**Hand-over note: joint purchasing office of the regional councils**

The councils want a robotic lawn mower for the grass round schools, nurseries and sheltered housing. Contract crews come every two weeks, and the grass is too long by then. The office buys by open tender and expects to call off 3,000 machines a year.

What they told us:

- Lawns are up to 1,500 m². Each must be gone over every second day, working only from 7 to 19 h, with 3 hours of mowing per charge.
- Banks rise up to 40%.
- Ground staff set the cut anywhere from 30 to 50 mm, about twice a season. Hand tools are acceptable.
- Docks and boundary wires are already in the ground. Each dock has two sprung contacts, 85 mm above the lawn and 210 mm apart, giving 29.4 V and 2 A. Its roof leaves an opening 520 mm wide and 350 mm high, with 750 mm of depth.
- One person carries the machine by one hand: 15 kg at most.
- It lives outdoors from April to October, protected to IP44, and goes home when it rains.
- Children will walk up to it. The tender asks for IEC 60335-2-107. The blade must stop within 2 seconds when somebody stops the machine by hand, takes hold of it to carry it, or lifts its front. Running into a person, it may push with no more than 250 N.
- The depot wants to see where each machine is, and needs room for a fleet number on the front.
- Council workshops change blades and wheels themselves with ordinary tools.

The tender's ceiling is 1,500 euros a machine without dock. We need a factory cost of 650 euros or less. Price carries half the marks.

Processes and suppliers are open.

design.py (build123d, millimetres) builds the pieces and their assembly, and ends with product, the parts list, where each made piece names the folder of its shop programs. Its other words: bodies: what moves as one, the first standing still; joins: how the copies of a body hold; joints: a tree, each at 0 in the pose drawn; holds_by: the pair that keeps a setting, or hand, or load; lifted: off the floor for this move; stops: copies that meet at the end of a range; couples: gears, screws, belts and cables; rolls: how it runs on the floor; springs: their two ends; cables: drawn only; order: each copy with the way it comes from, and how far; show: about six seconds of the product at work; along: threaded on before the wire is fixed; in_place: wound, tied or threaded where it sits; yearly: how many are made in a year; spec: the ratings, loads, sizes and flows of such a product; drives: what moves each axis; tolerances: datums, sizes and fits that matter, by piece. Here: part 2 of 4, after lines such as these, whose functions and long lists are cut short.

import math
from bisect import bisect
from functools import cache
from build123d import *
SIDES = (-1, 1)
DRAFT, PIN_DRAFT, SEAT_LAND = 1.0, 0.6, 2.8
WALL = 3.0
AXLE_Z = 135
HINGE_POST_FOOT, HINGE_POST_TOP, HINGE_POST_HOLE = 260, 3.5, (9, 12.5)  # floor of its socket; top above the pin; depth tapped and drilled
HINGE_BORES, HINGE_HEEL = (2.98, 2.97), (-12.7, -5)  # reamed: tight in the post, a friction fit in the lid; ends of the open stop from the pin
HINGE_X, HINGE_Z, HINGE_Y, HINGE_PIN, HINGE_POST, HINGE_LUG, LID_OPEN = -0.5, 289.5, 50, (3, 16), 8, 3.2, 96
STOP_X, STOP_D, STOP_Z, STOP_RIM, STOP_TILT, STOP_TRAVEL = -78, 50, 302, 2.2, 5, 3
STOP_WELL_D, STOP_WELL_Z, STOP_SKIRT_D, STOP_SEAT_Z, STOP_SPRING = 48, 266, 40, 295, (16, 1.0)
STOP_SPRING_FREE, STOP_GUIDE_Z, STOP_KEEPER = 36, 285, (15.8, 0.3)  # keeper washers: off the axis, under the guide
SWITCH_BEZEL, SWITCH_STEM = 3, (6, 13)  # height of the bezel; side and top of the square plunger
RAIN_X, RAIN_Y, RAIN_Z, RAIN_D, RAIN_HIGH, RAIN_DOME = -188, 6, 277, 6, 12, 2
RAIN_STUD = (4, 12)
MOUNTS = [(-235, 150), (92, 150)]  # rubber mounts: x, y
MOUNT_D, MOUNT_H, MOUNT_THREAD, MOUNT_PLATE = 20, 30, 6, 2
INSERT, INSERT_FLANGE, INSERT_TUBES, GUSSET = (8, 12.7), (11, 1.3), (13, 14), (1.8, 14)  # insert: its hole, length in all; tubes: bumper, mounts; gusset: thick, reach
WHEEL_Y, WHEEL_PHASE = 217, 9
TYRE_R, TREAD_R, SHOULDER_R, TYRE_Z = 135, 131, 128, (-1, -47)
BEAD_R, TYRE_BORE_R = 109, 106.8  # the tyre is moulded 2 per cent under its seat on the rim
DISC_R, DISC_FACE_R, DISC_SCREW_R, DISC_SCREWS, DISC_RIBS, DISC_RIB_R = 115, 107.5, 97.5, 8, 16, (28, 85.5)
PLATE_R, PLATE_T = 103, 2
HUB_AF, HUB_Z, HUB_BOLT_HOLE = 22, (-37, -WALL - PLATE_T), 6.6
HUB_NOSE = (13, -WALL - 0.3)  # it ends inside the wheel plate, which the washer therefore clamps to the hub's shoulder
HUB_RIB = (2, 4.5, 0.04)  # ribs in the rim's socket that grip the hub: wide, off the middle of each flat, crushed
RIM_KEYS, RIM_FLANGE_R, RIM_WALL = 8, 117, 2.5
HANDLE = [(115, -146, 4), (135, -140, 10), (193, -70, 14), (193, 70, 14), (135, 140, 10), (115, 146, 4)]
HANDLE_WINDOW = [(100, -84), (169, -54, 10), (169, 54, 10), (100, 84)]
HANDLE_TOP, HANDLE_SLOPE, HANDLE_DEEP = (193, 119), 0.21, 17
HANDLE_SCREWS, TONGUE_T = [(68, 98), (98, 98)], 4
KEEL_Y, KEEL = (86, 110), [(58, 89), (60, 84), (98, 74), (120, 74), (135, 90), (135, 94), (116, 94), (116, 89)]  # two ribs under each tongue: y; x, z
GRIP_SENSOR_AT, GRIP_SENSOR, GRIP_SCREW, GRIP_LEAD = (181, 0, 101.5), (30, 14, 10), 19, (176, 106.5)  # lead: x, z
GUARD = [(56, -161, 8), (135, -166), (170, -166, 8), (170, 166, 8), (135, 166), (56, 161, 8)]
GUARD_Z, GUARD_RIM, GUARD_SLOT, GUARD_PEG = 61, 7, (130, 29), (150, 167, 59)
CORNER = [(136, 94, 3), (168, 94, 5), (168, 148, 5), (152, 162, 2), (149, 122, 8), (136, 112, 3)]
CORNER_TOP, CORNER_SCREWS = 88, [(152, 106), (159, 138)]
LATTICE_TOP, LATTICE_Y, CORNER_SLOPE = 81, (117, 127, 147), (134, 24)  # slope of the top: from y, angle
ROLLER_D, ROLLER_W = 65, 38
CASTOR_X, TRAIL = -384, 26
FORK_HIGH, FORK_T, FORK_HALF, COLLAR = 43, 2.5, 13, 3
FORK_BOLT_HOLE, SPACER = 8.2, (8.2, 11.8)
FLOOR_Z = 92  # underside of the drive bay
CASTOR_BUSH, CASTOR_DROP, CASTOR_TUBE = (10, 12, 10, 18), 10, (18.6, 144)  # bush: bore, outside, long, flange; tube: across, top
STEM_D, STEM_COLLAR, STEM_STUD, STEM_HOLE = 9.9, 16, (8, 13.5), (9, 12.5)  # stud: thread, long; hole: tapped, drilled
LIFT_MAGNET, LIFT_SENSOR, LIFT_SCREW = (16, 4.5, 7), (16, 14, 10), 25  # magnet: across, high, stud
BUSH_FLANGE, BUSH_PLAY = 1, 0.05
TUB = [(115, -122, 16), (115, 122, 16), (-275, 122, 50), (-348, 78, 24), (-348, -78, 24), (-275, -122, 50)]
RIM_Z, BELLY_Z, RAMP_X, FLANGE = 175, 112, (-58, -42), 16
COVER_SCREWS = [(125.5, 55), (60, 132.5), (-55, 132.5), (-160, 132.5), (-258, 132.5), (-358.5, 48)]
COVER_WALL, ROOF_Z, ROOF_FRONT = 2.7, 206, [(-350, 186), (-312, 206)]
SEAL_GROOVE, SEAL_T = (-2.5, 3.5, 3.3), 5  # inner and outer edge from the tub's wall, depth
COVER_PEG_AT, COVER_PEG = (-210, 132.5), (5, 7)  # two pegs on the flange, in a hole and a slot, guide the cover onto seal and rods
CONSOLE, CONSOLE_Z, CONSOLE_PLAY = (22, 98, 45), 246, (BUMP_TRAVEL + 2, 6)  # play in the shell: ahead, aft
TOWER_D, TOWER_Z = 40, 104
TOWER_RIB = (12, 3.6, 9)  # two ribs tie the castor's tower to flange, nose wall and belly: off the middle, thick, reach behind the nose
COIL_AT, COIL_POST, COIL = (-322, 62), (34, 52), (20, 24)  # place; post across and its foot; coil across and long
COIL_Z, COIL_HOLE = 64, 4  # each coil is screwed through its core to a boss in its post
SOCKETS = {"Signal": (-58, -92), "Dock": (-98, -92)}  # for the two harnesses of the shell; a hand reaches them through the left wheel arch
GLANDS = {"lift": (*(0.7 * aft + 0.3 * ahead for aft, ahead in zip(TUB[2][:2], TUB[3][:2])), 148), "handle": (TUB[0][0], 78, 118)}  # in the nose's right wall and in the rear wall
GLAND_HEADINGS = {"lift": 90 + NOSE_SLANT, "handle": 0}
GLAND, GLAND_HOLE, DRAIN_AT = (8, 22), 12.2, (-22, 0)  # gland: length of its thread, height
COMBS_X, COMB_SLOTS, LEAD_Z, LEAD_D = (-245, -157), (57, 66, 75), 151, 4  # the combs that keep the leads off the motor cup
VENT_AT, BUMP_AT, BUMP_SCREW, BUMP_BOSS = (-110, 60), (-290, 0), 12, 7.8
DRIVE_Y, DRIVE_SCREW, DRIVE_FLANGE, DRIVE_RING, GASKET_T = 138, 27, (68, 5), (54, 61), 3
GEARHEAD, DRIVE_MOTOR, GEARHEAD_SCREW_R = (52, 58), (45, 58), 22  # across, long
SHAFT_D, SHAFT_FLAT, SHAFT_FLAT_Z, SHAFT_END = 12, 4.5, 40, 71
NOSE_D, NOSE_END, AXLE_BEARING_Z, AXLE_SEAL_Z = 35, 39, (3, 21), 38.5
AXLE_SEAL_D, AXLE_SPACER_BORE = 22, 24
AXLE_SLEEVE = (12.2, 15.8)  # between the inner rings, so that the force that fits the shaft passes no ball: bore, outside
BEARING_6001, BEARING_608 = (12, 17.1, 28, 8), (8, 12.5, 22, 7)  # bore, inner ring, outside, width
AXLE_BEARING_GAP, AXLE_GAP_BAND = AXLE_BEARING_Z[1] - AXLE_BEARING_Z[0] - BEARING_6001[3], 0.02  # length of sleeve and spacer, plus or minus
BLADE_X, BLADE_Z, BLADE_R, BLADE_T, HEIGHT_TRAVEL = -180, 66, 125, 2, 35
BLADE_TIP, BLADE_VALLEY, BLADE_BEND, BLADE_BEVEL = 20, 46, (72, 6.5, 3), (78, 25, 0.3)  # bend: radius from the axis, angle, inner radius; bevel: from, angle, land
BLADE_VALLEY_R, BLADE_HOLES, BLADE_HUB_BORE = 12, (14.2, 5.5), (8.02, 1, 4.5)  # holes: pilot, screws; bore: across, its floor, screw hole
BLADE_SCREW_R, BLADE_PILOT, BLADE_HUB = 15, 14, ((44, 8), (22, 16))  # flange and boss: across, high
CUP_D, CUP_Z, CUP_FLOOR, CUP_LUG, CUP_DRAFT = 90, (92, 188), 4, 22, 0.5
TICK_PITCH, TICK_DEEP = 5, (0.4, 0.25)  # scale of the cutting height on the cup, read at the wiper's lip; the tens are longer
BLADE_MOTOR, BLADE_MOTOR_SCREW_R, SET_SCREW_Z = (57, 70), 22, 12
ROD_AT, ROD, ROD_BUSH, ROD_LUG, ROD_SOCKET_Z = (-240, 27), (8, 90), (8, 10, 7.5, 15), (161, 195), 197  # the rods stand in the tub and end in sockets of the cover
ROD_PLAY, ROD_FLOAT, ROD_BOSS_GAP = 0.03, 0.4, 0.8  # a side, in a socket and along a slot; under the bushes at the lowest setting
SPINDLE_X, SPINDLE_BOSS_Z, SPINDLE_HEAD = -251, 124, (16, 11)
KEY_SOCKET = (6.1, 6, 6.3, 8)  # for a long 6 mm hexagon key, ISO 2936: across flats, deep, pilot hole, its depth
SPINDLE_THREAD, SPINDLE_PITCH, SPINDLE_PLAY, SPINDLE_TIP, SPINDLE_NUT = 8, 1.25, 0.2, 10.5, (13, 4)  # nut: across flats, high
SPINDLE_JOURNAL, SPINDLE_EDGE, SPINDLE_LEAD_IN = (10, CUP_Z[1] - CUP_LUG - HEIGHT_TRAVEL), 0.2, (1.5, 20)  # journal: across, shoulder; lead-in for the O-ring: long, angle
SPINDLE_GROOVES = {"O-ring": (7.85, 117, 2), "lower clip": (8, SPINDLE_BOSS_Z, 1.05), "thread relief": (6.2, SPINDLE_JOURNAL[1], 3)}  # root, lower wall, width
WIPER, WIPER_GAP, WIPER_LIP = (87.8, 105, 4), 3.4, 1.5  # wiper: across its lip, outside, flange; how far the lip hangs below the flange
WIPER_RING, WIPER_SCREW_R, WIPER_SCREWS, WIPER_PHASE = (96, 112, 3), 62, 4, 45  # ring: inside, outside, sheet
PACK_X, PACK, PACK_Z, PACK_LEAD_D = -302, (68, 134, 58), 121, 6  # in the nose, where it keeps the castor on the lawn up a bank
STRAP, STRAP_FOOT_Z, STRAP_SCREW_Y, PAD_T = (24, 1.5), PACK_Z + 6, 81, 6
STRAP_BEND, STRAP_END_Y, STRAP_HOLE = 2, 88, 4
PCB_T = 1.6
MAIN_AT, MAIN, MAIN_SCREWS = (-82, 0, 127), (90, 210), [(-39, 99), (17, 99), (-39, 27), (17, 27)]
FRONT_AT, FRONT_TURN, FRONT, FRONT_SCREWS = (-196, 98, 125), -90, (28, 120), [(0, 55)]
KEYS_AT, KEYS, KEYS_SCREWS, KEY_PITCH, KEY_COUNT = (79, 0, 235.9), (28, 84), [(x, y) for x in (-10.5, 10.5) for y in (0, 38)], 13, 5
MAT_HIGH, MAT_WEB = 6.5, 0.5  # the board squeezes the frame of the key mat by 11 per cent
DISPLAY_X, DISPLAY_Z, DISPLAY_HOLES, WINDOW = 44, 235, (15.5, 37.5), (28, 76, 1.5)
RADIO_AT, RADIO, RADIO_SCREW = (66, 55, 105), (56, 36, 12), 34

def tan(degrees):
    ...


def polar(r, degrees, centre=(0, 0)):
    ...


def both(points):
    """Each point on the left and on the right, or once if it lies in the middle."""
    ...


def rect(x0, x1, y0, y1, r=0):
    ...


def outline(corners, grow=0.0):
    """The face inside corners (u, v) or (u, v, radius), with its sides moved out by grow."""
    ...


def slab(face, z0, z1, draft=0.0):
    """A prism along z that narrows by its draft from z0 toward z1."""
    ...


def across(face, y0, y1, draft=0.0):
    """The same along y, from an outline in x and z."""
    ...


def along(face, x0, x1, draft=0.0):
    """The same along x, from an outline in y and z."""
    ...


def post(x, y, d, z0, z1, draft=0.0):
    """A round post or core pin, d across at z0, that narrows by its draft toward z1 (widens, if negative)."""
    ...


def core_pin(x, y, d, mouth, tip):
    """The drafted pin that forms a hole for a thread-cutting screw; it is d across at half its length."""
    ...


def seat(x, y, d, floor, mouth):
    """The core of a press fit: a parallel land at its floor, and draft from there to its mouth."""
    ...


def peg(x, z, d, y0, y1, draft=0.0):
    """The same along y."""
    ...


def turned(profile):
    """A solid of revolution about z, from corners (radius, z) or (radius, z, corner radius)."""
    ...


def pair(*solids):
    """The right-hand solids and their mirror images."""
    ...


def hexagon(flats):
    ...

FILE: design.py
def make_wheel_plate():
    with BuildPart() as plate:
        with BuildSketch():
            Circle(PLATE_R)
            Circle(HUB_NOSE[0] / 2 + 0.15, mode=Mode.SUBTRACT)
            with PolarLocations(DISC_SCREW_R, DISC_SCREWS):
                Circle(2.25, mode=Mode.SUBTRACT)
        extrude(amount=PLATE_T)
    return plate.part


def make_wheel_rim():
    web, back, socket = -WALL - PLATE_T, TYRE_Z[1], HUB_Z[0] + 7
    with BuildPart() as rim:
        with BuildSketch(Plane.XZ):
            add(outline([(0, web), (BEAD_R - 0.2, web, 1), (BEAD_R + 0.2, back), (RIM_FLANGE_R, back), (RIM_FLANGE_R + 0.1, back - RIM_WALL),
                         (BEAD_R - 3.2, back - RIM_WALL), (BEAD_R - 3.7, web - RIM_WALL, 1), (0, web - RIM_WALL)]))
        revolve(axis=Axis.Z)
        add(slab(outline(hexagon(HUB_AF + 6.6)), web - 1, socket, PIN_DRAFT))
        with PolarLocations(0, DISC_SCREWS):
            add(slab(rect(HUB_AF / 2 + 2, BEAD_R - 2.5, -1.1, 1.1), web - 1, web - 18, 0.6))
            add(post(DISC_SCREW_R, 0, 8.6, web - 1, web - 19, 0.5))
            add(core_pin(DISC_SCREW_R, 0, 3.2, web + 1, web - 20), mode=Mode.SUBTRACT)
        add(slab(outline(hexagon(HUB_AF + 0.5)), web + 1, socket - 1, -PIN_DRAFT), mode=Mode.SUBTRACT)
        wide, off, crush = HUB_RIB
        face = HUB_AF / 2 - crush
        with PolarLocations(0, 6, 30):
            add(pair(across([(face, web), (face, socket + 2), (face + 0.9, socket + 0.2), (face + 0.9, web)], off - wide / 2, off + wide / 2)))
        with PolarLocations(BEAD_R, RIM_KEYS, 180 / RIM_KEYS):
            add(slab(rect(-1.8, 4, -3.5, 3.5), web + 1, back + 2.5, 0.5), mode=Mode.SUBTRACT)
    return rim.part


# ================================================================ Handle, rear guard, corner blocks

def handle_plane(drop=0.0):
    return Plane((HANDLE_TOP[0], 0, HANDLE_TOP[1] - drop), (1, 0, HANDLE_SLOPE), (-HANDLE_SLOPE, 0, 1))


def under_handle():
    x, z = HANDLE_TOP[0], HANDLE_TOP[1] - HANDLE_DEEP
    foot = FLOOR_Z - TONGUE_T
    return across([(0, 0), (260, 0), (260, z + (260 - x) * HANDLE_SLOPE), (x - (z - foot) / HANDLE_SLOPE, foot), (0, foot)], -250, 250)


def make_handle():
    foot = FLOOR_Z - TONGUE_T

    def loop(wall):
        solid = slab(outline(HANDLE, 0.8 - wall), foot - 4 - wall, 130, 1.5).cut(slab(outline(HANDLE_WINDOW, 1.2 + wall), 132, foot - 12, 1.5))
        return solid.split(handle_plane(wall), Keep.BOTTOM)

    ribs = pair(*(slab(rect(50, 200, y - 1.6, y + 1.6), 125, foot - 20, 0.5) for y in KEEL_Y))
    (grip_x, _, grip_z), (lead_x, lead_z), (_, lead_y, _) = GRIP_SENSOR_AT, GRIP_LEAD, GLANDS["handle"]
    with BuildPart() as handle:
        add(loop(0))
        fillet(handle.faces().sort_by(Axis.Z)[-1].edges().filter_by(lambda e: e.center().X > HANDLE[0][0] + 6), 2.5)
        with BuildPart(mode=Mode.SUBTRACT):
            add(loop(WALL))
            # Ribs along the arms and under the grip, notched for the lead of the sensor, and the sensor's bosses
            notch = slab(rect(lead_x - LEAD_D / 2, lead_x + LEAD_D / 2, 30, 54), lead_z + LEAD_D / 2, foot - 12, -DRAFT)
            add(ribs + [rib.cut(notch) for rib in pair(*(slab(rect(160, 200, y - 1.2, y + 1.2), 125, foot - 10, 0.5) for y in (36, 48)))], mode=Mode.SUBTRACT)
            add(pair(post(grip_x, GRIP_SCREW, 6, grip_z + 2.5, 120, -PIN_DRAFT)), mode=Mode.SUBTRACT)
        add([*pair(core_pin(grip_x, GRIP_SCREW, 2.4, grip_z + 2, grip_z + 11.5)), slab(rect(141, 156, lead_y - 2.5, lead_y + 2.5, 2.4), 115, 100, DRAFT)], mode=Mode.SUBTRACT)
        # Tongues under the tub, each on two keels that run on into the ribs of its arm
        for side in SIDES:
            add(slab(rect(HANDLE_SCREWS[0][0] - 11, HANDLE[0][0] + 2, side * 82, side * 120, 3), foot, FLOOR_Z, DRAFT))
        add([post(x, y, 5.4, foot - 1, FLOOR_Z + 1) for x, y in both(HANDLE_SCREWS)], mode=Mode.SUBTRACT)
        add(under_handle(), mode=Mode.SUBTRACT)
        add([rib.intersect(across(KEEL, -150, 150)).solids()[0] for rib in ribs])
    return handle.part


def make_rear_guard():
    top, seat = GUARD_Z + WALL, FLOOR_Z - TONGUE_T
    with BuildPart() as guard:
        add(slab(GUARD, GUARD_Z, GUARD_Z + GUARD_RIM, 2))
        add(slab(outline(GUARD, -2.8), GUARD_Z + GUARD_RIM + 1, top, 2), mode=Mode.SUBTRACT)
        # Posts up to the handle's tongues
        for x, y in both(HANDLE_SCREWS):
            add(post(x, y, 20, top - 1, seat, 2))
            add([post(x, y, 14.2, GUARD_Z - 1, seat - WALL, 2), post(x, y, 5.4, top, seat + 1)], mode=Mode.SUBTRACT)
        add(slab(rect(30, GUARD_SLOT[0], -GUARD_SLOT[1], GUARD_SLOT[1], 8), top + 10, GUARD_Z - 1, DRAFT), mode=Mode.SUBTRACT)
        # A skid under each corner
        x0, x1, z = GUARD_PEG
        half = GUARD[-2][1]
        add(pair(slab([(x0, half - 4.2), (x1 - 3.2, half - 4.2, 1), (x1 - 3.2, half - 22), (x1, half - 22), (x1, half - 1, 4), (x0, half - 1)], GUARD_Z, z, 2)))
        add([post(x, y, 4, GUARD_Z - 1, top + 1) for x, y in both(CORNER_SCREWS)], mode=Mode.SUBTRACT)
        add([post(x, y, 15, GUARD_Z - 1, top + 1) for x, y in both(MOUNTS[1:])], mode=Mode.SUBTRACT)  # for the driver
    return guard.part


def make_right_corner_block():
    foot = GUARD_Z + WALL
    with BuildPart() as block:
        add(slab(outline(CORNER, -2.2), foot, CORNER_TOP, 0.5))
        with BuildPart(mode=Mode.SUBTRACT):
            add(slab(outline(CORNER, -4.4), CORNER_TOP + 1, foot + 2.5, 0.5))
            # Lattice and the two eyes that take its screws
            (x0, y0), (x1, y1) = CORNER_SCREWS
            add([slab(rect(130, 175, y - 1, y + 1), foot, LATTICE_TOP - 1, 0.5) for y in (*LATTICE_Y, y0, y1)], mode=Mode.SUBTRACT)
            add(slab(rect(x1 - 1, x1 + 1, 90, y1), foot, LATTICE_TOP - 1, 0.5), mode=Mode.SUBTRACT)
            add([post(x, y, d, foot, LATTICE_TOP, 0.5) for (x, y), d in zip(CORNER_SCREWS, (13, 9))], mode=Mode.SUBTRACT)
        # The hollow side ends level with the lattice, and the top falls toward the outer tip
        add(slab(rect(125, x1 - 1, y0 - 2, y1 + 9), LATTICE_TOP - 0.5, CORNER_TOP + 1, -3), mode=Mode.SUBTRACT)
        split(bisect_by=Plane((0, CORNER_SLOPE[0], CORNER_TOP), z_dir=(0, tan(CORNER_SLOPE[1]), 1)), keep=Keep.BOTTOM)
        add([core_pin(x, y, 2.8, foot - 1, foot + 13) for x, y in CORNER_SCREWS], mode=Mode.SUBTRACT)
        add([post(x, y, d, CORNER_TOP, foot + 15, 1) for (x, y), d in zip(CORNER_SCREWS, (9, 5.5))], mode=Mode.SUBTRACT)
    return block.part


def make_left_corner_block():
    with BuildPart() as block:
        add(make_right_corner_block())
        mirror(about=Plane.XZ, mode=Mode.REPLACE)
    return block.part


def make_small_wheel():
    r, half = ROLLER_D / 2, ROLLER_W / 2
    with BuildPart() as wheel:
        with BuildSketch(Plane.XZ):
            side = [(10.955, half - 7), (10.955, half - 7 + SEAT_LAND), (11.01, half), (13.1, half), (13.3, 1.1, 0.6), (r - 3, 1.1, 0.6), (r - 2.8, half), (r - 0.5, half, 1.6)]
            add(outline([(10.3, half - 7), *side, (r, 0), *((p[0], -p[1], *p[2:]) for p in side[::-1]), (10.3, 7 - half), (10.15, 0)]))
        revolve(axis=Axis.Z)
        with PolarLocations(0, 6):  # ribs
            add([slab(rect(12.5, r - 2, -0.8, 0.8), 0, s * (half - 3), 0.5) for s in SIDES])
    return wheel.part


def stop_plane():
    """The widest section of the stop cap, which leans with the panel."""
    return Plane((STOP_X, 0, STOP_Z), (1, 0, tan(STOP_TILT)), (-tan(STOP_TILT), 0, 1))


def make_stop_button():
    r = STOP_D / 2
    with BuildPart() as cap:
        add(turned([(0, 0), (r - 2.4, -0.6), (r - 2.1, -STOP_RIM), (r, -STOP_RIM), (r - 0.4, STOP_RIM, 3), (r / 2, 3.4, 60), (0, 3.6)]).moved(stop_plane().location))
        add(post(STOP_X, 0, STOP_SKIRT_D, STOP_Z + 5, STOP_Z - 14, DRAFT).split(stop_plane().offset(1), Keep.BOTTOM).cut(post(STOP_X, 0, STOP_SKIRT_D - 4.4, STOP_Z - 15, STOP_Z + 6, DRAFT)))
        # Stem for the switch's plunger, and four ribs that the spring bears on
        side, top = SWITCH_STEM
        foot = STOP_WELL_Z + SWITCH_BEZEL + STOP_TRAVEL
        add(post(STOP_X, 0, 12.4, STOP_Z + 1.2, foot, 0.8))
        with Locations((STOP_X, 0)), PolarLocations(0, 4):
            add(slab(rect(5, 10, -0.9, 0.9), STOP_Z + 1.2, STOP_SEAT_Z, 0.5))
        # Bosses of the two washers that keep the cap in the panel's guide
        y, keeper = STOP_KEEPER[0], STOP_GUIDE_Z - STOP_KEEPER[1]
        add(pair(post(STOP_X, y, 7, keeper, STOP_Z + 1.2, -0.5)))
        add(pair(core_pin(STOP_X, y, 2.8, keeper - 1, STOP_Z - 1)), mode=Mode.SUBTRACT)
        socket = rect(STOP_X - side / 2, STOP_X + side / 2, -side / 2, side / 2)
        add([slab(outline(socket, 0.04), foot - 1, STOP_WELL_Z + top, PIN_DRAFT), post(STOP_X, 0, 5.6, foot, STOP_Z - 0.5, 0.8)], mode=Mode.SUBTRACT)
    return cap.part


# ================================================================ Chassis: all of it

def hollow_post(x, y, d, bore, z0, z1, deep=None):
    """A screw boss that stands from z0 to z1, and the core pin that enters its free end."""
    way = math.copysign(1, z1 - z0)
    return post(x, y, d, z0 - way, z1, PIN_DRAFT), core_pin(x, y, bore, z1 + way, z1 - way * (deep or abs(z1 - z0)))


def on_board(at, points, turn=0):
    return [tuple(Vector(*at[:2]) + Vector(*p).rotate(Axis.Z, turn))[:2] for p in both(points)]


def board_screws():
    """Where the main board and the coil board lie on their bosses."""
    return [(x, y, at[2]) for at, screws, turn in ((MAIN_AT, MAIN_SCREWS, 0), (FRONT_AT, FRONT_SCREWS, FRONT_TURN)) for x, y in on_board(at, screws, turn)]


def wiper_screws():
    return [polar(WIPER_SCREW_R, WIPER_PHASE + 360 * k / WIPER_SCREWS, (BLADE_X, 0)) for k in range(WIPER_SCREWS)]


def drive_screws():
    return [(sx * DRIVE_SCREW, sy * DRIVE_SCREW) for sx in SIDES for sy in SIDES]


def tub_body(wall=0.0):
    """The outside of the tub, or the room inside it, with the two coil posts."""
    belly, floor, top = BELLY_Z + wall, FLOOR_Z + wall, RIM_Z + wall
    body = slab(outline(TUB, -wall + wall * tan(DRAFT)), top, floor, DRAFT)
    body = body.cut(across([(-400, 0), (RAMP_X[1] + wall / 2, 0), (RAMP_X[1] + wall / 2, floor), (RAMP_X[0] + wall / 2, belly, 6), (-400, belly)], -200, 200))
    body = body.fillet(6 - wall, [e for e in body.edges() if all(v.Z < belly + 0.1 for v in e.vertices()) and len({round(v.Y) for v in e.vertices()} & {0}) == 0 and abs(e.center().Y) + abs(e.center().X + 50) > 30])
    d, foot = COIL_POST
    well = turned([(0, foot + wall), (d / 2 - wall - 1.2, foot + wall, 8 - wall), (d / 2 - wall, belly + 1), (0, belly + 1)])
    return body.fuse(*(well.translate((x, y, 0)) for x, y in both([COIL_AT])))


def gland_place(use):
    """The outside of the tub's leaning wall at a gland, with z pointing out."""
    x, y, z = GLANDS[use]
    out = Vector(*polar(1, GLAND_HEADINGS[use]))
    return Plane(Vector(x, y, z) - out * (RIM_Z - z) * tan(DRAFT), (-out.Y, out.X, 0), out - Vector(0, 0, tan(DRAFT))).location


def castor_tube():
    """The heights at which the flanges of the two castor bushes seat."""
    return ROLLER_D / 2 + FORK_HIGH + COLLAR + BUSH_FLANGE, CASTOR_TUBE[1]


def rod_slot(floor, mouth):
    """The right guide rod stands in a slot at each end, so that it finds the distance of the cup's bushes."""
    (x, y), r = ROD_AT, ROD[0] / 2 + ROD_PLAY
    return slab(rect(x - r, x + r, y - r - ROD_FLOAT, y + r + ROD_FLOAT, r - 0.1), floor, mouth, -0.5)


def spindle_bore():
    """The bore of the height spindle in the belly; its mouth leads the O-ring in."""
    r, (long, angle) = SPINDLE_JOURNAL[0] / 2 + 0.1, SPINDLE_LEAD_IN
    profile = [(0, BELLY_Z - 1), (r + (long + 1) * tan(angle), BELLY_Z - 1), (r, BELLY_Z + long), (r, SPINDLE_BOSS_Z + 1), (0, SPINDLE_BOSS_Z + 1)]
    return turned(profile).translate((SPINDLE_X, 0, 0))


def cable_comb(x, side):
    """The inner slot of the left combs takes the pack's lead."""
    leads = (PACK_LEAD_D if side < 0 else LEAD_D, LEAD_D, LEAD_D)
    comb = slab(rect(x - 1.3, x + 1.3, COMB_SLOTS[0] - leads[0] / 2 - 3, COMB_SLOTS[-1] + 5), BELLY_Z + WALL - 1, LEAD_Z + LEAD_D, 0.5)
    comb = comb.cut(*(slab(rect(x - 3, x + 3, y - d / 2, y + d / 2), LEAD_Z - d / 2, LEAD_Z + 2 * LEAD_D, -DRAFT) for y, d in zip(COMB_SLOTS, leads)))
    return comb if side > 0 else comb.mirror(Plane.XZ)

def make_chassis_tub(drilled=True):
    """Not drilled: the moulding, without the holes for the two glands."""
    belly, floor, under = BELLY_Z + WALL, FLOOR_Z + WALL, RIM_Z - WALL
    swivel = castor_tube()
    wall_y = TUB[1][1]
    with BuildPart() as tub:
        add(tub_body())
        # Sealing flange, with ears for the rubber mounts and the castor tower
        with BuildSketch(Plane.XY.offset(under)):
            add(outline(TUB, FLANGE))
            for x, y in both(MOUNTS):
                add(outline(rect(x - 13, x + 13, y * 0.8, y * 1.08, 10)))
            add(outline(rect(CASTOR_X - TOWER_D / 2 - 1.5, TUB[3][0] + 10, -LIFT_SCREW - 6, LIFT_SCREW + 6, 21)))
        extrude(amount=WALL)
        add([post(CASTOR_X, 0, TOWER_D, under, TOWER_Z, DRAFT), *pair(post(*COVER_PEG_AT, COVER_PEG[0], RIM_Z, RIM_Z + COVER_PEG[1], 3))])
        off, thick, reach = TOWER_RIB
        add(pair(slab(rect(CASTOR_X, TUB[3][0] + reach, off - thick / 2, off + thick / 2), under, BELLY_Z, 0.5)))
        for x, y in MOUNTS:
            for dx in (-9, 9):
                add(pair(slab(rect(x + dx - 1.5, x + dx + 1.5, wall_y - 2.5, y + 10), under, under - 30, 0.5).split(Plane((x, y + 9, under - 1), z_dir=(0, 0.7, -1)), Keep.BOTTOM)))
        # Seats of the two drive units
        mount = [peg(0, AXLE_Z, DRIVE_RING[1] + 0.4, wall_y - 2, DRIVE_Y - 0.8 * GASKET_T, 0.5)]
        for x, z in drive_screws():
            web = across(outline(rect(DRIVE_RING[0] / 2 + 1, DRIVE_SCREW * math.sqrt(2), -1.5, 1.5)).rotate(Axis.Z, math.degrees(math.atan2(z, x))), wall_y - 2, DRIVE_Y - 3, 0.5)
            mount += [peg(x, AXLE_Z + z, 10.4, wall_y - 2, DRIVE_Y, 0.5), web.translate((0, 0, AXLE_Z))]
        add(pair(*mount))
        add([tub_body(WALL), post(CASTOR_X, 0, TOWER_D - 2 * WALL, RIM_Z + 1, TOWER_Z + WALL, DRAFT)], mode=Mode.SUBTRACT)
        # Bosses: cover, lift sensor, boards, radio, strap, guide rods, coils
        bosses = [hollow_post(x, y, 7.6, 2.8, under, under - 9, 13) for x, y in both(COVER_SCREWS)]
        bosses += [hollow_post(CASTOR_X, s * LIFT_SCREW, 6.4, 2.3, under, under - 6, 10) for s in SIDES]
        bosses += [hollow_post(x, y, 6.4, 2.3, belly, z) for x, y, z in board_screws()]
        bosses += [hollow_post(RADIO_AT[0] + s * RADIO_SCREW, RADIO_AT[1], 6.4, 2.3, floor, RADIO_AT[2]) for s in SIDES]
        bosses += [hollow_post(PACK_X, s * STRAP_SCREW_Y, 7.6, 2.8, belly, STRAP_FOOT_Z, 12.3) for s in SIDES]
        boss_z = ROD_LUG[0] - BUSH_FLANGE - HEIGHT_TRAVEL - ROD_BOSS_GAP
        seats = post(ROD_AT[0], -ROD_AT[1], ROD[0] - 0.07, boss_z + 1, belly), rod_slot(belly, boss_z + 1)
        bosses += [(post(x, y, 15, belly - 1, boss_z, PIN_DRAFT), pin) for (x, y), pin in zip(both([ROD_AT]), seats)]
        bosses += [hollow_post(x, y, 8, 2.8, COIL_POST[1] + WALL, COIL_Z) for x, y in both([COIL_AT])]
        add([boss for boss, pin in bosses])
        # Blind bosses for the screws that come from below
        blind = [(x, y, FLOOR_Z, 10, 3.9, 15) for x, y in both(HANDLE_SCREWS)]
        blind += [(x, y, BELLY_Z - WIPER_GAP, 7.6, 2.8, 12.5) for x, y in wiper_screws()]
        add([post(x, y, d, z + 1 + WIPER_GAP * (z > FLOOR_Z), z + deep + 2.5, 0.5) for x, y, z, d, bore, deep in blind])
        add([post(x, y, 7.6, BELLY_Z + 1, BELLY_Z - WIPER_GAP, 0.5) for x, y in wiper_screws()])
        # Collar round the motor cup, rim round its wiper, boss of the height spindle, ribbed tube of the castor
        add([post(BLADE_X, 0, CUP_D + 9.4, belly - 1, belly + 12, DRAFT), post(SPINDLE_X, 0, 17, belly - 1, SPINDLE_BOSS_Z, DRAFT)])
        add(post(BLADE_X, 0, WIPER[1] + 5.6, BELLY_Z + 1, BELLY_Z - 2.6, 2).cut(post(BLADE_X, 0, WIPER[1] + 1.6, BELLY_Z - 3, BELLY_Z + 2, 2)))
        add([post(CASTOR_X, 0, CASTOR_TUBE[0], TOWER_Z + 1, z, 0.5) for z in swivel])
        with Locations((CASTOR_X, 0)), PolarLocations(0, 4, 45):
            add(slab(rect(7, TOWER_D / 2 - WALL + 0.8, -1.1, 1.1), TOWER_Z + 1, swivel[1] - CASTOR_BUSH[2], 0.5))
        # Bed and fence of the battery; ribs across the belly; cable combs
        x, (long, wide, _) = PACK_X, PACK
        add([slab(rect(x + dx - 1.1, x + dx + 1.1, -45, 45), belly - 1, PACK_Z, DRAFT) for dx in (-24, 0, 24)])
        add([slab(rect(x + s * (long / 2 + 0.4), x + s * (long / 2 + 2.8), y - 12, y + 12), belly - 1, PACK_Z + 10, 0.5) for s in SIDES for y in (-40, 40)])
        add(pair(slab(rect(x - 4, x + 28, wide / 2 + 0.4, wide / 2 + 2.8), belly - 1, PACK_Z + 10, 0.5)))
        add(pair(slab(rect(-266, -62, 64.9, 67.1), belly - 1, belly + 7, 0.5)))
        add([slab(rect(x - 1.1, x + 1.1, -120, 120), belly - 1, belly + 7, 0.5) for x in (-266, -100)])
        add([cable_comb(x, s) for x in COMBS_X for s in SIDES])
        # Holes
        add([pin for boss, pin in bosses], mode=Mode.SUBTRACT)
        add([core_pin(x, y, bore, z - 1, z + deep) for x, y, z, d, bore, deep in blind], mode=Mode.SUBTRACT)
        add([post(BLADE_X, 0, CUP_D + 3.4, belly + 13, BELLY_Z - 1, DRAFT), spindle_bore()], mode=Mode.SUBTRACT)
        add([post(*DRAIN_AT, GLAND_HOLE, FLOOR_Z - 1, floor + 1), *(post(x, y, 6.6, under - 1, RIM_Z + 1) for x, y in both(MOUNTS))], mode=Mode.SUBTRACT)
        _, outside, long, _ = CASTOR_BUSH
        add([post(CASTOR_X, 0, outside - 0.3, swivel[1], swivel[0], 0.5), seat(CASTOR_X, 0, outside - 0.06, swivel[0] + long - 0.5, swivel[0] - 1),
             seat(CASTOR_X, 0, outside - 0.06, swivel[1] - long + 0.5, swivel[1] + 1)], mode=Mode.SUBTRACT)
        with Locations((CASTOR_X, 0)), PolarLocations(12.6, 4):  # drains of the tower
            add(post(0, 0, 3, TOWER_Z - 1, TOWER_Z + WALL + 1), mode=Mode.SUBTRACT)
        if drilled:
            add([post(0, 0, GLAND_HOLE, 1, -WALL - 1).moved(gland_place(use)) for use in GLANDS], mode=Mode.SUBTRACT)
        add(pair(drive_core(), *(peg(x, AXLE_Z + z, 4.05, DRIVE_Y + 1, wall_y + 0.5, PIN_DRAFT) for x, z in drive_screws())), mode=Mode.SUBTRACT)
    return tub.part


def drive_core():
    """The opening for the right gearmotor."""
    return peg(0, AXLE_Z, DRIVE_RING[0] + 0.1, DRIVE_Y + 2, TUB[1][1] - WALL - 3, 0.5)


def cover_body(wall=0.0):
    """The dome of the inner cover with its console, or the room under it."""
    (x0, z0), (x1, z1) = ROOF_FRONT
    dome = slab(outline(TUB, SEAL_GROOVE[0] + 0.3 - wall), RIM_Z + 1 - 2 * bool(wall), ROOF_Z - wall, 2)
    dome = dome.split(Plane((x1, 0, z1), z_dir=(z0 - z1, 0, x1 - x0)).offset(-wall), Keep.BOTTOM)
    x0, x1, half = CONSOLE
    console = slab(outline(rect(x0, x1, -half, half, 6), 1 - wall), ROOF_Z - wall - 1, CONSOLE_Z - wall, 1.5)
    return dome.fuse(console.fillet(3.5 - wall, console.faces().sort_by(Axis.Z)[-1].edges()))


def seal_band(inner, outer, z0, z1):
    return slab(outline(TUB, outer), z0, z1).cut(slab(outline(TUB, inner), z0 - 1, z1 + 1))


def display_screws():
    return [(DISPLAY_X + s * DISPLAY_HOLES[0], y) for s in SIDES for _, y in both([DISPLAY_HOLES])]


def key_places():
    return [(KEYS_AT[0], KEY_PITCH * (k - (KEY_COUNT - 1) / 2)) for k in range(KEY_COUNT)]


def make_inner_cover():
    inner, outer, deep = SEAL_GROOVE
    ceiling, desk = ROOF_Z - COVER_WALL, CONSOLE_Z - COVER_WALL
    with BuildPart() as cover:
        add([slab(outline(TUB, FLANGE), RIM_Z, RIM_Z + WALL), slab(outline(TUB, outer + COVER_WALL), RIM_Z + 1, RIM_Z + deep + COVER_WALL, 2), cover_body()])
        add([cover_body(COVER_WALL), seal_band(inner, outer, RIM_Z - 1, RIM_Z + deep)], mode=Mode.SUBTRACT)
        bosses = [hollow_post(x, y, 4.6, 1.8, desk, DISPLAY_Z, 7) for x, y in display_screws()]
        bosses += [hollow_post(x, y, 4.6, 1.8, desk, KEYS_AT[2] + PCB_T, 6.3) for x, y in on_board(KEYS_AT, KEYS_SCREWS)]
        bosses += [hollow_post(BUMP_AT[0], s * BUMP_SCREW, 5.8, 2.3, ceiling, ceiling - BUMP_BOSS) for s in SIDES]
        add([boss for boss, pin in bosses])
        # Blind sockets hold the tops of the guide rods
        (rod_x, rod_y), rod_top, r = ROD_AT, BELLY_Z + WALL + ROD[1] + 0.6, ROD[0] / 2 + ROD_PLAY
        add([post(x, y, 14, ROOF_Z - 1, z, DRAFT) for x, y in both([ROD_AT]) for z in (ROD_SOCKET_Z, rod_top + COVER_WALL)])
        add([post(rod_x, -rod_y, 2 * r, rod_top, ROD_SOCKET_Z - 1, -0.5), rod_slot(rod_top, ROD_SOCKET_Z - 1)], mode=Mode.SUBTRACT)
        add([post(x, y, 2 * r + 2, ROD_SOCKET_Z, ROD_SOCKET_Z + 2, 30) for x, y in both([ROD_AT])], mode=Mode.SUBTRACT)
        (peg_x, peg_y), r = COVER_PEG_AT, COVER_PEG[0] / 2 + 0.4
        add([post(peg_x, -peg_y, 2 * r, RIM_Z - 1, RIM_Z + WALL + 0.5), slab(rect(peg_x - r, peg_x + r, peg_y - r - 0.8, peg_y + r + 0.8, r - 0.1), RIM_Z - 1, RIM_Z + WALL + 0.5)], mode=Mode.SUBTRACT)
        add([slab(rect(x - 1, x + 1, -117.5, 117.5), ceiling + 1, ceiling - 7, 0.5) for x in (-215, -75)])
        add([pin for boss, pin in bosses], mode=Mode.SUBTRACT)
        add([post(x, y, 4, RIM_Z - 1, RIM_Z + WALL + 0.5) for x, y in both(COVER_SCREWS)], mode=Mode.SUBTRACT)
        add([post(*VENT_AT, 12.3, ceiling - 1, ROOF_Z + 1), *(post(x, y, 16.2, ceiling - 1, ROOF_Z + 1) for x, y in SOCKETS.values())], mode=Mode.SUBTRACT)
        add([post(x, y, 8.6, desk - 1, CONSOLE_Z + 1) for x, y in key_places()], mode=Mode.SUBTRACT)
        wide, long, _ = WINDOW
        add(slab(outline(rect(DISPLAY_X - wide / 2, DISPLAY_X + wide / 2, -long / 2, long / 2, 3), 0.3), CONSOLE_Z - 0.6, CONSOLE_Z + 1), mode=Mode.SUBTRACT)
        add(slab(rect(DISPLAY_X - 9, DISPLAY_X + 9, -33, 33, 1.5), desk - 1, CONSOLE_Z), mode=Mode.SUBTRACT)
    return cover.part


def make_perimeter_seal():
    """Its top is self-adhesive, and is stuck into the groove of the cover."""
    inner, outer, deep = SEAL_GROOVE
    with BuildPart() as seal:
        add(seal_band(inner + 0.3, outer - 0.3, RIM_Z, RIM_Z + SEAL_T))
    return seal.part


def make_display_window():
    with BuildPart() as window:
        with BuildSketch():
            RectangleRounded(WINDOW[0], WINDOW[1], 3)
        extrude(amount=WINDOW[2])
    return window.part


def make_key_mat():
    with BuildPart() as mat:
        with BuildSketch():
            RectangleRounded(15, KEY_PITCH * KEY_COUNT + 3, 3)
        extrude(amount=MAT_HIGH)
        with BuildSketch(Plane.XY.offset(MAT_HIGH)):
            with GridLocations(0, KEY_PITCH, 1, KEY_COUNT):
                Circle(4)
        extrude(amount=COVER_WALL + 1.5, taper=2)
        with BuildSketch():
            with GridLocations(0, KEY_PITCH, 1, KEY_COUNT):
                RectangleRounded(11.5, 10.5, 2)
        extrude(amount=MAT_HIGH - MAT_WEB, mode=Mode.SUBTRACT)
    return mat.part


def strap_inside():
    """Half the width and the height inside the strap, which squeezes its pad by 30 per cent."""
    return PACK[1] / 2 + 3.4, PACK_Z + PACK[2] + 0.7 * PAD_T - STRAP_FOOT_Z


def make_battery_strap():
    (wide, sheet), (half, top) = STRAP, strap_inside()
    right = [(STRAP_END_Y, 0), (STRAP_END_Y, sheet), (half + sheet, sheet, STRAP_BEND), (half + sheet, top + sheet, STRAP_BEND + sheet)]
    inner = [(half, top, STRAP_BEND), (half, 0, STRAP_BEND + sheet)]
    with BuildPart() as strap:
        with BuildSketch(Plane.YZ):
            add(outline(right + [(-y, *rest) for y, *rest in (inner + right)[::-1]] + inner))
        extrude(amount=wide / 2, both=True)
        with Locations((0, STRAP_SCREW_Y), (0, -STRAP_SCREW_Y)):
            Hole(STRAP_HOLE / 2)
    return strap.part


def make_battery_pad():
    with BuildPart() as pad:
        with BuildSketch():
            RectangleRounded(STRAP[0], PACK[1] - 14, 3)
        extrude(amount=PAD_T)
    return pad.part


def bare_board(size, screws, hole=3.2):
    with BuildPart() as board:
        with BuildSketch():
            RectangleRounded(*size, 3)
            with Locations(*both(screws)):
                Circle(hole / 2, mode=Mode.SUBTRACT)
        extrude(amount=PCB_T)
    return board.part


def make_main_board():
    return bare_board(MAIN, MAIN_SCREWS)


def make_coil_board():
    return bare_board(FRONT, FRONT_SCREWS)


def make_keypad_board():
    return bare_board(KEYS, KEYS_SCREWS, 2.7)


# ================================================================ Drive unit

def make_axle_housing(stock=0.0):
    """With stock: the die casting before its face and bores are turned."""
    side, thick = DRIVE_FLANGE
    _, _, bore, width = BEARING_6001
    shoulder, seal = AXLE_BEARING_Z[1] + width, AXLE_SEAL_D / 2
    with BuildPart() as housing:
        add(slab(rect(-side / 2, side / 2, -side / 2, side / 2, 7), -stock, thick, 1.5))
        add(post(0, 0, NOSE_D + 0.6, thick, NOSE_END - 7, DRAFT))
        add(post(0, 0, NOSE_D - 4.2, thick, NOSE_END, 1.8))
        with PolarLocations(0, 4, 45):
            add(slab(rect(15, 32, -1.7, 1.7), thick, 30, DRAFT).split(Plane((32, 0, thick + 1), z_dir=(1.5, 0, 1)), Keep.BOTTOM))
        with BuildSketch(Plane.XZ):
            if stock:
                add(outline([(0, -2), (bore / 2 - stock, -2), (bore / 2 - stock - 1, shoulder - stock, 0.8), (seal - stock + 0.2, shoulder - stock), (seal - stock - 0.4, NOSE_END + 1), (0, NOSE_END + 1)]))
            else:
                add(outline([(0, 0), (bore / 2 + 0.5, 0), (bore / 2, 0.5), (bore / 2, shoulder), (seal, shoulder), (seal, NOSE_END), (0, NOSE_END)]))
        revolve(axis=Axis.Z, mode=Mode.SUBTRACT)
        add([post(x, y, 5.8, thick + 0.5, -2, 3) for x, y in drive_screws()], mode=Mode.SUBTRACT)
        with PolarLocations(GEARHEAD_SCREW_R, 4):
            add(post(0, 0, 4.9, thick + 0.5, -2, 3), mode=Mode.SUBTRACT)
    return housing.part


def sleeve(bore, outside, long):
    with BuildPart() as ring:
        with BuildSketch():
            Circle(outside / 2)
            Circle(bore / 2, mode=Mode.SUBTRACT)
        extrude(amount=long)
    return ring.part


def make_axle_spacer():
    return sleeve(AXLE_SPACER_BORE, BEARING_6001[2] - 0.2, AXLE_BEARING_GAP)


def make_axle_sleeve():
    return sleeve(*AXLE_SLEEVE, AXLE_BEARING_GAP)


def make_drive_gasket():
    return sleeve(*DRIVE_RING, GASKET_T)


def flatted(d, flat):
    """A circle with one flat, on +x."""
    y = math.sqrt(d * d / 4 - flat * flat)
    return Face(Wire([Edge.make_three_point_arc((flat, y), (-d / 2, 0), (flat, -y)), Edge.make_line((flat, -y), (flat, y))]))


def hub_bore():
    return flatted(SHAFT_D + 0.08, SHAFT_FLAT + 0.04)


def make_wheel_hub():
    with BuildPart() as hub:
        with BuildSketch(Plane.XY.offset(HUB_Z[0])):
            RegularPolygon(HUB_AF / 2, 6, major_radius=False)
        extrude(amount=HUB_Z[1] - HUB_Z[0])
        add(post(0, 0, HUB_NOSE[0], HUB_Z[1], HUB_NOSE[1]))
        with BuildSketch(Plane.XY.offset(HUB_Z[0])):
            add(hub_bore())
        extrude(amount=DRIVE_Y + SHAFT_END - WHEEL_Y - HUB_Z[0], mode=Mode.SUBTRACT)
        Hole(HUB_BOLT_HOLE / 2)
    return hub.part


# ================================================================ Cutting unit

def cup_radius(z):
    return CUP_D / 2 + 0.3 - (CUP_Z[1] - WALL - z) * tan(CUP_DRAFT)


def cup_ticks():
    """Height on the cup, and distance from its axis, of the floor of each tick; the first is read at the greatest cutting height."""
    heights = [BELLY_Z - WIPER_GAP - WIPER_LIP + TICK_PITCH * k for k in range(HEIGHT_TRAVEL // TICK_PITCH + 1)]
    return [(z, cup_radius(z) - TICK_DEEP[k % 2]) for k, z in enumerate(heights)]


def make_motor_cup(machined=True):
    """It carries the motor's heat out into the wind of the blade. Not machined: the die casting, with its holes cored small and without the scale."""
    (foot, top), (low, high) = CUP_Z, ROD_LUG
    under, lug, r = top - WALL, top - CUP_LUG, CUP_D / 2 + 3
    rods, nut = [(x - BLADE_X, y) for x, y in both([ROD_AT])], (SPINDLE_X - BLADE_X, 0)
    with BuildPart() as cup:
        with BuildSketch(Plane.XY.offset(under)):
            Circle(r)
            add(outline(rect(0, r + 1, -20, 20, 4)))
            add(outline([(-20, -40), (-20, 40), (rods[1][0] - 6, rods[1][1] + 10, 8), (nut[0] - 13, 0, 14), (rods[0][0] - 6, rods[0][1] - 10, 8)]))
        extrude(amount=WALL)
        add([post(0, 0, 2 * cup_radius(under), under, foot, CUP_DRAFT), post(0, 0, 28.4, foot, foot - 6.5, 2)])
        for (x, y), d, end in zip((*rods, nut), (16, 16, 14), (low, low, lug)):
            add(post(x, y, d, under, end, 1.2))
            add(slab(rect(CUP_D / 2 - 1.5, math.hypot(x, y), -1.8, 1.8), under, lug + 1, 1.5).rotate(Axis.Z, math.degrees(math.atan2(y, x))))
        add([post(x, y, 16, top, high, 2) for x, y in rods])
        bore = CUP_D / 2 - 2.1
        add(turned([(0, top), (bore, top), (bore - (top - foot - CUP_FLOOR) * tan(DRAFT), foot + CUP_FLOOR, 2), (0, foot + CUP_FLOOR)]), mode=Mode.SUBTRACT)
        # Pilot of the motor, seat of its seal, its four screws
        add([post(0, 0, 25.1, foot + CUP_FLOOR + 1, foot + 2.3), post(0, 0, 18, foot - 1, foot + 3), seat(0, 0, 21.94, foot + 0.8, foot - 8)], mode=Mode.SUBTRACT)
        with PolarLocations(BLADE_MOTOR_SCREW_R, 4, 45):
            add(post(0, 0, 4.5, foot - 1, foot + CUP_FLOOR + 1, -3), mode=Mode.SUBTRACT)
        if machined:
            add([post(*nut, SPINDLE_THREAD, lug - 1, top + 1), *(post(x, y, ROD_BUSH[1], low - 1, high + 1) for x, y in rods)], mode=Mode.SUBTRACT)
            add([along([(-deep, z), (-deep - 2, z - 2), (-deep - 2, z + 2)], -10, 10) for z, deep in cup_ticks()], mode=Mode.SUBTRACT)
        else:
            add([post(*nut, 6.4, top + 1, lug - 1, 2), *(post(x, y, ROD_BUSH[1] - 0.5, high + 1, low - 1, 1.6) for x, y in rods)], mode=Mode.SUBTRACT)
    return cup.part


def make_height_spindle():
    (d, high), (journal, neck), (flats, deep, pilot, drilled) = SPINDLE_HEAD, SPINDLE_JOURNAL, KEY_SOCKET
    head, tip, r = BELLY_Z - SPINDLE_PLAY, CUP_Z[1] + SPINDLE_TIP, SPINDLE_THREAD / 2
    foot = head - high
    with BuildPart() as spindle:
        with BuildSketch(Plane.XZ):
            add(outline([(0, foot + drilled + 0.3 * pilot), (pilot / 2, foot + drilled), (pilot / 2, foot), (d / 2 - 0.5, foot), (d / 2, foot + 0.5), (d / 2, head - 0.5), (d / 2 - 0.5, head),
                         (journal / 2, head), (journal / 2, neck - SPINDLE_EDGE), (journal / 2 - SPINDLE_EDGE, neck), (r, neck), (r, tip - 0.6), (r - 0.6, tip), (0, tip)]))
            add([outline(rect(root / 2, d / 2, z, z + wide)) for root, z, wide in SPINDLE_GROOVES.values()], mode=Mode.SUBTRACT)
        revolve(axis=Axis.Z)
        with BuildSketch(Plane.XY.offset(foot)):
            RegularPolygon(flats / 2, 6, major_radius=False)
        extrude(amount=deep, mode=Mode.SUBTRACT)
    return spindle.part


def make_wiper():
    """A flange that the ring squeezes against the belly, and a lip that points down and scrapes the cup."""
    (lip, outside, thick), root, tip = WIPER, WIPER_RING[0] / 2, -WIPER_LIP
    with BuildPart() as wiper:
        with BuildSketch(Plane.XZ):
            add(outline([(outside / 2, 0), (outside / 2, thick), (root - 0.3, thick), (root - 0.8, 2.7), (lip / 2, tip + 1.2), (lip / 2, tip), (lip / 2 + 0.6, tip), (root - 0.6, 0.9), (root, 0)]))
        revolve(axis=Axis.Z)
    return wiper.part


def wiper_ring_outline():
    ear, r = 6, WIPER_RING[1] / 2
    with BuildSketch(mode=Mode.PRIVATE) as ring:
        Circle(r)
        with PolarLocations(WIPER_SCREW_R - ear, WIPER_SCREWS, WIPER_PHASE):
            SlotCenterToCenter(2 * ear, 2 * ear)
        fillet([v for v in ring.vertices() if abs(math.hypot(v.X, v.Y) - r) < 0.01 and abs(v.Y) > 1], 3)
        Circle(WIPER_RING[0] / 2, mode=Mode.SUBTRACT)
        with PolarLocations(WIPER_SCREW_R, WIPER_SCREWS, WIPER_PHASE):
            Circle(2, mode=Mode.SUBTRACT)
    return ring.sketch


def make_wiper_ring():
    plan = wiper_ring_outline()
    with BuildPart() as ring:
        extrude(plan, amount=WIPER_RING[2])
    return ring.part


def make_blade_hub():
    (flange_d, flange_h), (boss_d, boss_h) = BLADE_HUB
    bore, floor, clearance = BLADE_HUB_BORE
    with BuildPart() as hub:  # z = 0 is the face that the blade lies on
        with BuildSketch(Plane.XZ):
            add(outline([(clearance / 2, -BLADE_T), (BLADE_PILOT / 2 - 0.4, -BLADE_T), (BLADE_PILOT / 2, 0.4 - BLADE_T), (BLADE_PILOT / 2, 0), (flange_d / 2 - 0.5, 0), (flange_d / 2, 0.5),
                         (flange_d / 2, flange_h - 0.5), (flange_d / 2 - 0.5, flange_h), (boss_d / 2, flange_h), (boss_d / 2, boss_h - 0.5), (boss_d / 2 - 0.5, boss_h),
                         (bore / 2 + 0.4, boss_h), (bore / 2, boss_h - 0.4), (bore / 2, floor), (clearance / 2, floor)]))
        revolve(axis=Axis.Z)
        with PolarLocations(BLADE_SCREW_R, 4, 45):
            Hole(2.5)
        add(Solid.make_cylinder(2.5, boss_d, Plane.YZ.shift_origin((0, 0, SET_SCREW_Z))), mode=Mode.SUBTRACT)
    return hub.part


def blade_arm():
    """Plan of the arm on +x: valley, tip, tip, valley."""
    tip, valley = math.sqrt(BLADE_R ** 2 - BLADE_TIP ** 2 / 4), BLADE_VALLEY / math.sqrt(2)
    return [(valley, -valley), (tip, -BLADE_TIP / 2), (tip, BLADE_TIP / 2), (valley, valley)]


def blade_tip_plane():
    """The underside of the sloping part of the arm on +x."""
    return Plane((BLADE_BEND[0], 0, 0), (1, 0, -tan(BLADE_BEND[1])), (tan(BLADE_BEND[1]), 0, 1))


def blade_edge():
    """The ground part of that arm's edge on -y, in the plane of its tip."""
    (x0, y0), (x1, y1) = blade_arm()[:2]
    return [((x - BLADE_BEND[0]) / math.cos(math.radians(BLADE_BEND[1])), y0 + (y1 - y0) * (x - x0) / (x1 - x0)) for x in (BLADE_BEVEL[0], x1 + 3)]


def make_star_blade():
    knee, droop, radius = BLADE_BEND
    _, angle, land = BLADE_BEVEL
    reach, shift = BLADE_R + 5, BLADE_T * tan(droop / 2)
    fall = (reach - knee) * tan(droop)
    side_view = [(0, 0), (knee, 0, radius), (reach, -fall), (reach + shift, BLADE_T / math.cos(math.radians(droop)) - fall - shift * tan(droop)), (knee + shift, BLADE_T, radius + BLADE_T), (0, BLADE_T)]
    a, b = (Vector(*p) for p in blade_edge())
    wedge = along([(-2, land - 2 * tan(angle)), (8, land + 8 * tan(angle)), (-2, 8)], 0, (b - a).length).moved(Plane(a, x_dir=b - a, z_dir=(0, 0, 1)).location)
    arm = across(side_view, -50, 50).intersect(slab([(0, 0), *blade_arm()], -20, 20)).solids()[0].cut(*(w.moved(blade_tip_plane().location) for w in pair(wedge)))
    with BuildPart() as blade:
        with PolarLocations(0, 4):
            add(arm)
        fillet([e for e in blade.edges().filter_by(Axis.Z) if abs(math.hypot(e.center().X, e.center().Y) - BLADE_VALLEY) < 0.1], BLADE_VALLEY_R)
        Hole(BLADE_HOLES[0] / 2)
        with PolarLocations(BLADE_SCREW_R, 4, 45):
            Hole(BLADE_HOLES[1] / 2)
    return blade.part


# ================================================================ Rain pins; castor fork and stem, spacers and hinge posts

def fork_leg():
    """Side view of a leg, with the top of the fork at z = 0 and the stem at x = 0."""
    neck = -2 * FORK_T - 1
    return [(-FORK_HALF, 0), (-FORK_HALF, neck), (TRAIL - 6, -FORK_HIGH - 11, 9), (TRAIL + 16, -FORK_HIGH - 11, 9), (FORK_HALF, neck), (FORK_HALF, 0)]


def make_fork():
    inside = ROLLER_W / 2 + COLLAR
    outside, low = inside + FORK_T, -FORK_HIGH - 15
    with BuildPart() as fork:
        with BuildSketch(Plane.YZ):
            add(outline([(-outside, low), (-outside, 0, 2 * FORK_T), (outside, 0, 2 * FORK_T), (outside, low), (inside, low), (inside, -FORK_T, FORK_T), (-inside, -FORK_T, FORK_T), (-inside, low)]))
        extrude(amount=60, both=True)
        add(across(fork_leg(), -40, 40), mode=Mode.INTERSECT)
        add([peg(TRAIL, -FORK_HIGH, FORK_BOLT_HOLE, -40, 40), post(0, 0, FORK_BOLT_HOLE, 1, -4)], mode=Mode.SUBTRACT)
    return fork.part


def stem_top():
    """Above the top of the fork."""
    return CASTOR_TUBE[1] + BUSH_FLANGE + CASTOR_DROP - ROLLER_D / 2 - FORK_HIGH


def make_castor_stem():
    (d, stud), (tapped, drilled), r, top = STEM_STUD, STEM_HOLE, STEM_D / 2, stem_top()
    with BuildPart() as stem:
        with BuildSketch(Plane.XZ):
            add(outline([(0, -stud), (d / 2 - 0.8, -stud), (d / 2, 0.8 - stud), (d / 2, 0), (STEM_COLLAR / 2, 0), (STEM_COLLAR / 2, COLLAR), (r, COLLAR), (r, top - 0.6), (r - 0.6, top),
                         (2, top), (2, top - tapped), (1.65, top - tapped), (1.65, top - drilled), (0, top - drilled - 1)]))
        revolve(axis=Axis.Z)
    return stem.part


def make_bearing_spacer():
    return sleeve(*SPACER, ROLLER_W - 2 * BEARING_608[3])


def make_collar():
    return sleeve(*SPACER, COLLAR)


def make_rain_pin():
    r, (d, stud) = RAIN_D / 2, RAIN_STUD
    with BuildPart() as pin:
        with BuildSketch(Plane.XZ):
            add(outline([(0, -stud), (d / 2 - 0.5, -stud), (d / 2, 0.5 - stud), (d / 2, 0), (r, 0), (r, RAIN_HIGH, RAIN_DOME), (0, RAIN_HIGH)]))
        revolve(axis=Axis.Z)
    return pin.part


def make_hinge_post():
    eye, (tapped, drilled) = HINGE_Z - HINGE_POST_FOOT, HINGE_POST_HOLE
    r, top = HINGE_POST / 2, eye + HINGE_POST_TOP
    with BuildPart() as pillar:
        with BuildSketch(Plane.XZ):
            add(outline([(0, drilled + 1), (1.65, drilled), (1.65, tapped), (2, tapped), (2, 0), (r, 0), (r, top - 1), (r - 1, top), (0, top)]))
        revolve(axis=Axis.Z)
        add(peg(0, eye, HINGE_BORES[0], -9, 9), mode=Mode.SUBTRACT)
    return pillar.part


def make_stop_spring():
    outside, wire = STOP_SPRING
    return sleeve(outside - 2 * wire, outside, STOP_SEAT_Z - STOP_WELL_Z - SWITCH_BEZEL)


# ================================================================ Bought parts, to their catalogue sizes

def revolved(profile, recess=None):
    with BuildPart() as part:
        with BuildSketch(Plane.XZ):
            add(outline(profile))
        revolve(axis=Axis.Z)
        if recess:
            add(recess, mode=Mode.SUBTRACT)
    return part.part


def shank(d, long):
    return [(0, -long), (0.38 * d, -long), (d / 2, 0.12 * d - long), (d / 2, 0)]


def key_socket(flats, top, deep):
    return slab(hexagon(flats), top - deep, top + 1)


def make_cap_screw(d, long):
    head, flats = {4: (7, 3), 5: (8.5, 4), 6: (10, 5), 8: (13, 6)}[d]
    return revolved(shank(d, long) + [(head / 2, 0), (head / 2, 0.9 * d), (0.45 * head, d), (0, d)], key_socket(flats, d, 0.55 * d))


def make_tapping_screw(d, long):
    head, high = 0.95 * d, 0.83 * d
    cross = [slab(rect(-a * d, a * d, -b * d, b * d), high / 2, high + 1) for a, b in ((0.45, 0.1), (0.1, 0.45))]
    return revolved([(0, -long), (0.1 * d, -long), (d / 2, 0.8 * d - long), (d / 2, 0), (head, 0), (head, 0.48 * d), (0.64 * d, high), (0, high)], cross)


def make_disc_screw():
    return revolved(shank(4, 16) + [(3.6, 0), (3.6, 1.6), (2.8, 2.6), (0, 2.6)], key_socket(3, 2.6, 1.8))


def make_hexagon_bolt(d, long, flats, high):
    with BuildPart() as bolt:
        add(revolved(shank(d, long) + [(flats / 2, 0), (0.58 * flats, 0.6), (0.58 * flats, high - 0.6), (flats / 2, high), (0, high)]))
        add(slab(hexagon(flats), -long, high), mode=Mode.INTERSECT)
    return bolt.part


def make_nut(d, flats, high, insert=0.0):
    bevel = min(0.11 * d, 0.2 * high)
    with BuildPart() as nut:
        add(revolved([(d / 2, 0), (flats / 2, 0), (0.58 * flats, bevel), (0.58 * flats, high - bevel), (flats / 2, high), (d / 2, high)]))
        add(slab(hexagon(flats), 0, high), mode=Mode.INTERSECT)
        if insert:
            add(turned([(d / 2, high), (0.47 * flats, high), (0.4 * flats, high + insert), (d / 2, high + insert)]))
    return nut.part


def make_set_screw():
    return revolved(shank(5, 6) + [(0, 0)], key_socket(2.5, 0, 2.3))

def make_insert():
    """Its knurl, 8.7 across, is melted 0.3 a side into the plastic; it is drawn as it fills its hole"""
    (hole, long), (flange, thick), r = INSERT, INSERT_FLANGE, MOUNT_THREAD / 2
    return revolved([(r, 0), (flange / 2, 0), (flange / 2, -thick), (hole / 2 + 0.13, -thick), (hole / 2 + 0.03, -long), (r, -long)])


def make_flanged_bush(bush):
    """The flange seats at z = 0, and the body points down."""
    bore, outside, long, flange = (size / 2 for size in bush)
    bore, end = bore + BUSH_PLAY / 2, BUSH_FLANGE - 2 * long
    return revolved([(bore, end), (outside - 0.4, end), (outside, end + 0.7), (outside, 0), (flange, 0), (flange, BUSH_FLANGE), (bore + 0.3, BUSH_FLANGE), (bore, BUSH_FLANGE - 0.3)])


def make_pot_magnet():
    d, high, stud = LIFT_MAGNET
    return revolved(shank(4, stud) + [(d / 2, 0, 0.8), (d / 2, high), (0, high)])


def make_gland():
    """With its seal and dome nut as one solid"""
    thread, high = GLAND
    with BuildPart() as gland:
        add(turned([(3, -thread), (6, -thread), (6, 5.5), (8.35, 5.5), (8.35, 16), (7.95, 17.1), (6, high), (3, high)]))
        add(slab(hexagon(15), 0, 3.5).cut(post(0, 0, 6, -1, high)))
    return gland.part


def make_dowel(d, long):
    return revolved([(0, 0), (0.4 * d, 0), (d / 2, 0.1 * d), (d / 2, long - 0.1 * d), (0.4 * d, long), (0, long)])


def make_magnet(d, high):
    return revolved([(0, 0), (d / 2 - 0.15, 0), (d / 2, 0.2), (d / 2, high - 0.2), (d / 2 - 0.15, high), (0, high)])


def make_e_clip(groove, thick):
    return revolved(rect(groove / 2, groove, 0, thick), slab([(0, -0.41 * groove), (groove + 1, -0.5 * groove), (groove + 1, 0.5 * groove), (0, 0.41 * groove)], -1, 2))


def make_o_ring():
    with BuildPart() as ring:
        Torus(4.5, 0.75)
    return ring.part


def make_inner_ring(bearing):
    bore, ring, _, wide = bearing
    return sleeve(bore, ring, wide)


def make_outer_ring(bearing):
    _, ring, outside, wide = bearing
    r, shield = outside / 2, 0.4 * outside
    return revolved([(ring / 2 + 0.03, 0.3), (shield, 0.3), (shield, 0), (r - 0.3, 0), (r, 0.3), (r, wide - 0.3), (r - 0.3, wide), (shield, wide), (shield, wide - 0.3), (ring / 2 + 0.03, wide - 0.3)])


def make_shaft_seal(d):
    r, room, wide = d / 2, 11 - d / 2, 7
    case = [(0.93, 0), (1, 0.1), (1, 0.9), (0.93, 1), (0.76, 1), (0.72, 0.95), (0.72, 0.28)]
    lip = [(0.3, 0.28), (0.25, 0.42), (0.3, 0.56), (0.41, 0.66), (0.36, 0.88), (0.3, 0.95), (0.23, 0.95), (0, 0.72), (0.205, 0.28), (0.22, 0)]
    return revolved([(r + a * room, b * wide) for a, b in case] + [(r + a * wide, b * wide) for a, b in lip])


def make_gearmotor():
    (head_d, head), (motor_d, motor) = GEARHEAD, DRIVE_MOTOR
    end, r = -head - motor, SHAFT_D / 2 + 0.03
    holes = [post(*polar(GEARHEAD_SCREW_R, 90 * k), 4, -9, 1) for k in range(4)]
    return revolved([(0, end), (motor_d / 2, end, 3), (motor_d / 2, -head), (head_d / 2, -head, 1), (head_d / 2, 0), (13.98, 0), (13.98, 2.7), (11.5, 2.7), (11.5, 1), (r, 1),
                     (r, -12), (10.1, -12), (10.1, -18.1), (0, -18.1)], holes)


def make_gearmotor_shaft():
    r = SHAFT_D / 2
    return revolved([(0, -18), (10, -18), (10, -12.1), (r, -12.1), (r, SHAFT_END - 0.8), (r - 0.8, SHAFT_END), (3, SHAFT_END), (3, SHAFT_END - 18), (0, SHAFT_END - 18)],
                    slab(rect(SHAFT_FLAT, 9, -9, 9), SHAFT_FLAT_Z, SHAFT_END + 1))


def make_blade_motor():
    d, long = BLADE_MOTOR
    holes = [post(*polar(BLADE_MOTOR_SCREW_R, 45 + 90 * k), 4, -1, 8) for k in range(4)]
    return revolved([(4.03, -1.5), (12.5, -1.5), (12.5, 0), (d / 2, 0, 1), (d / 2, 10), (d / 2 - 0.5, 10), (d / 2 - 0.5, long - 14), (d / 2, long - 14), (d / 2, long, 3), (0, long),
                     (0, 50.1), (12.1, 50.1), (12.1, 12), (4.03, 12)], holes)


def make_blade_rotor():
    end = BLADE_Z + BLADE_T + 1 - CUP_Z[0] - CUP_FLOOR
    return revolved([(0, end + 11), (2, end + 11), (2, end), (3.6, end), (4, end + 0.4), (4, 12.1), (12, 12.1), (12, 50), (0, 50)], slab(rect(3.5, 6, -6, 6), end + 7, end + 15))
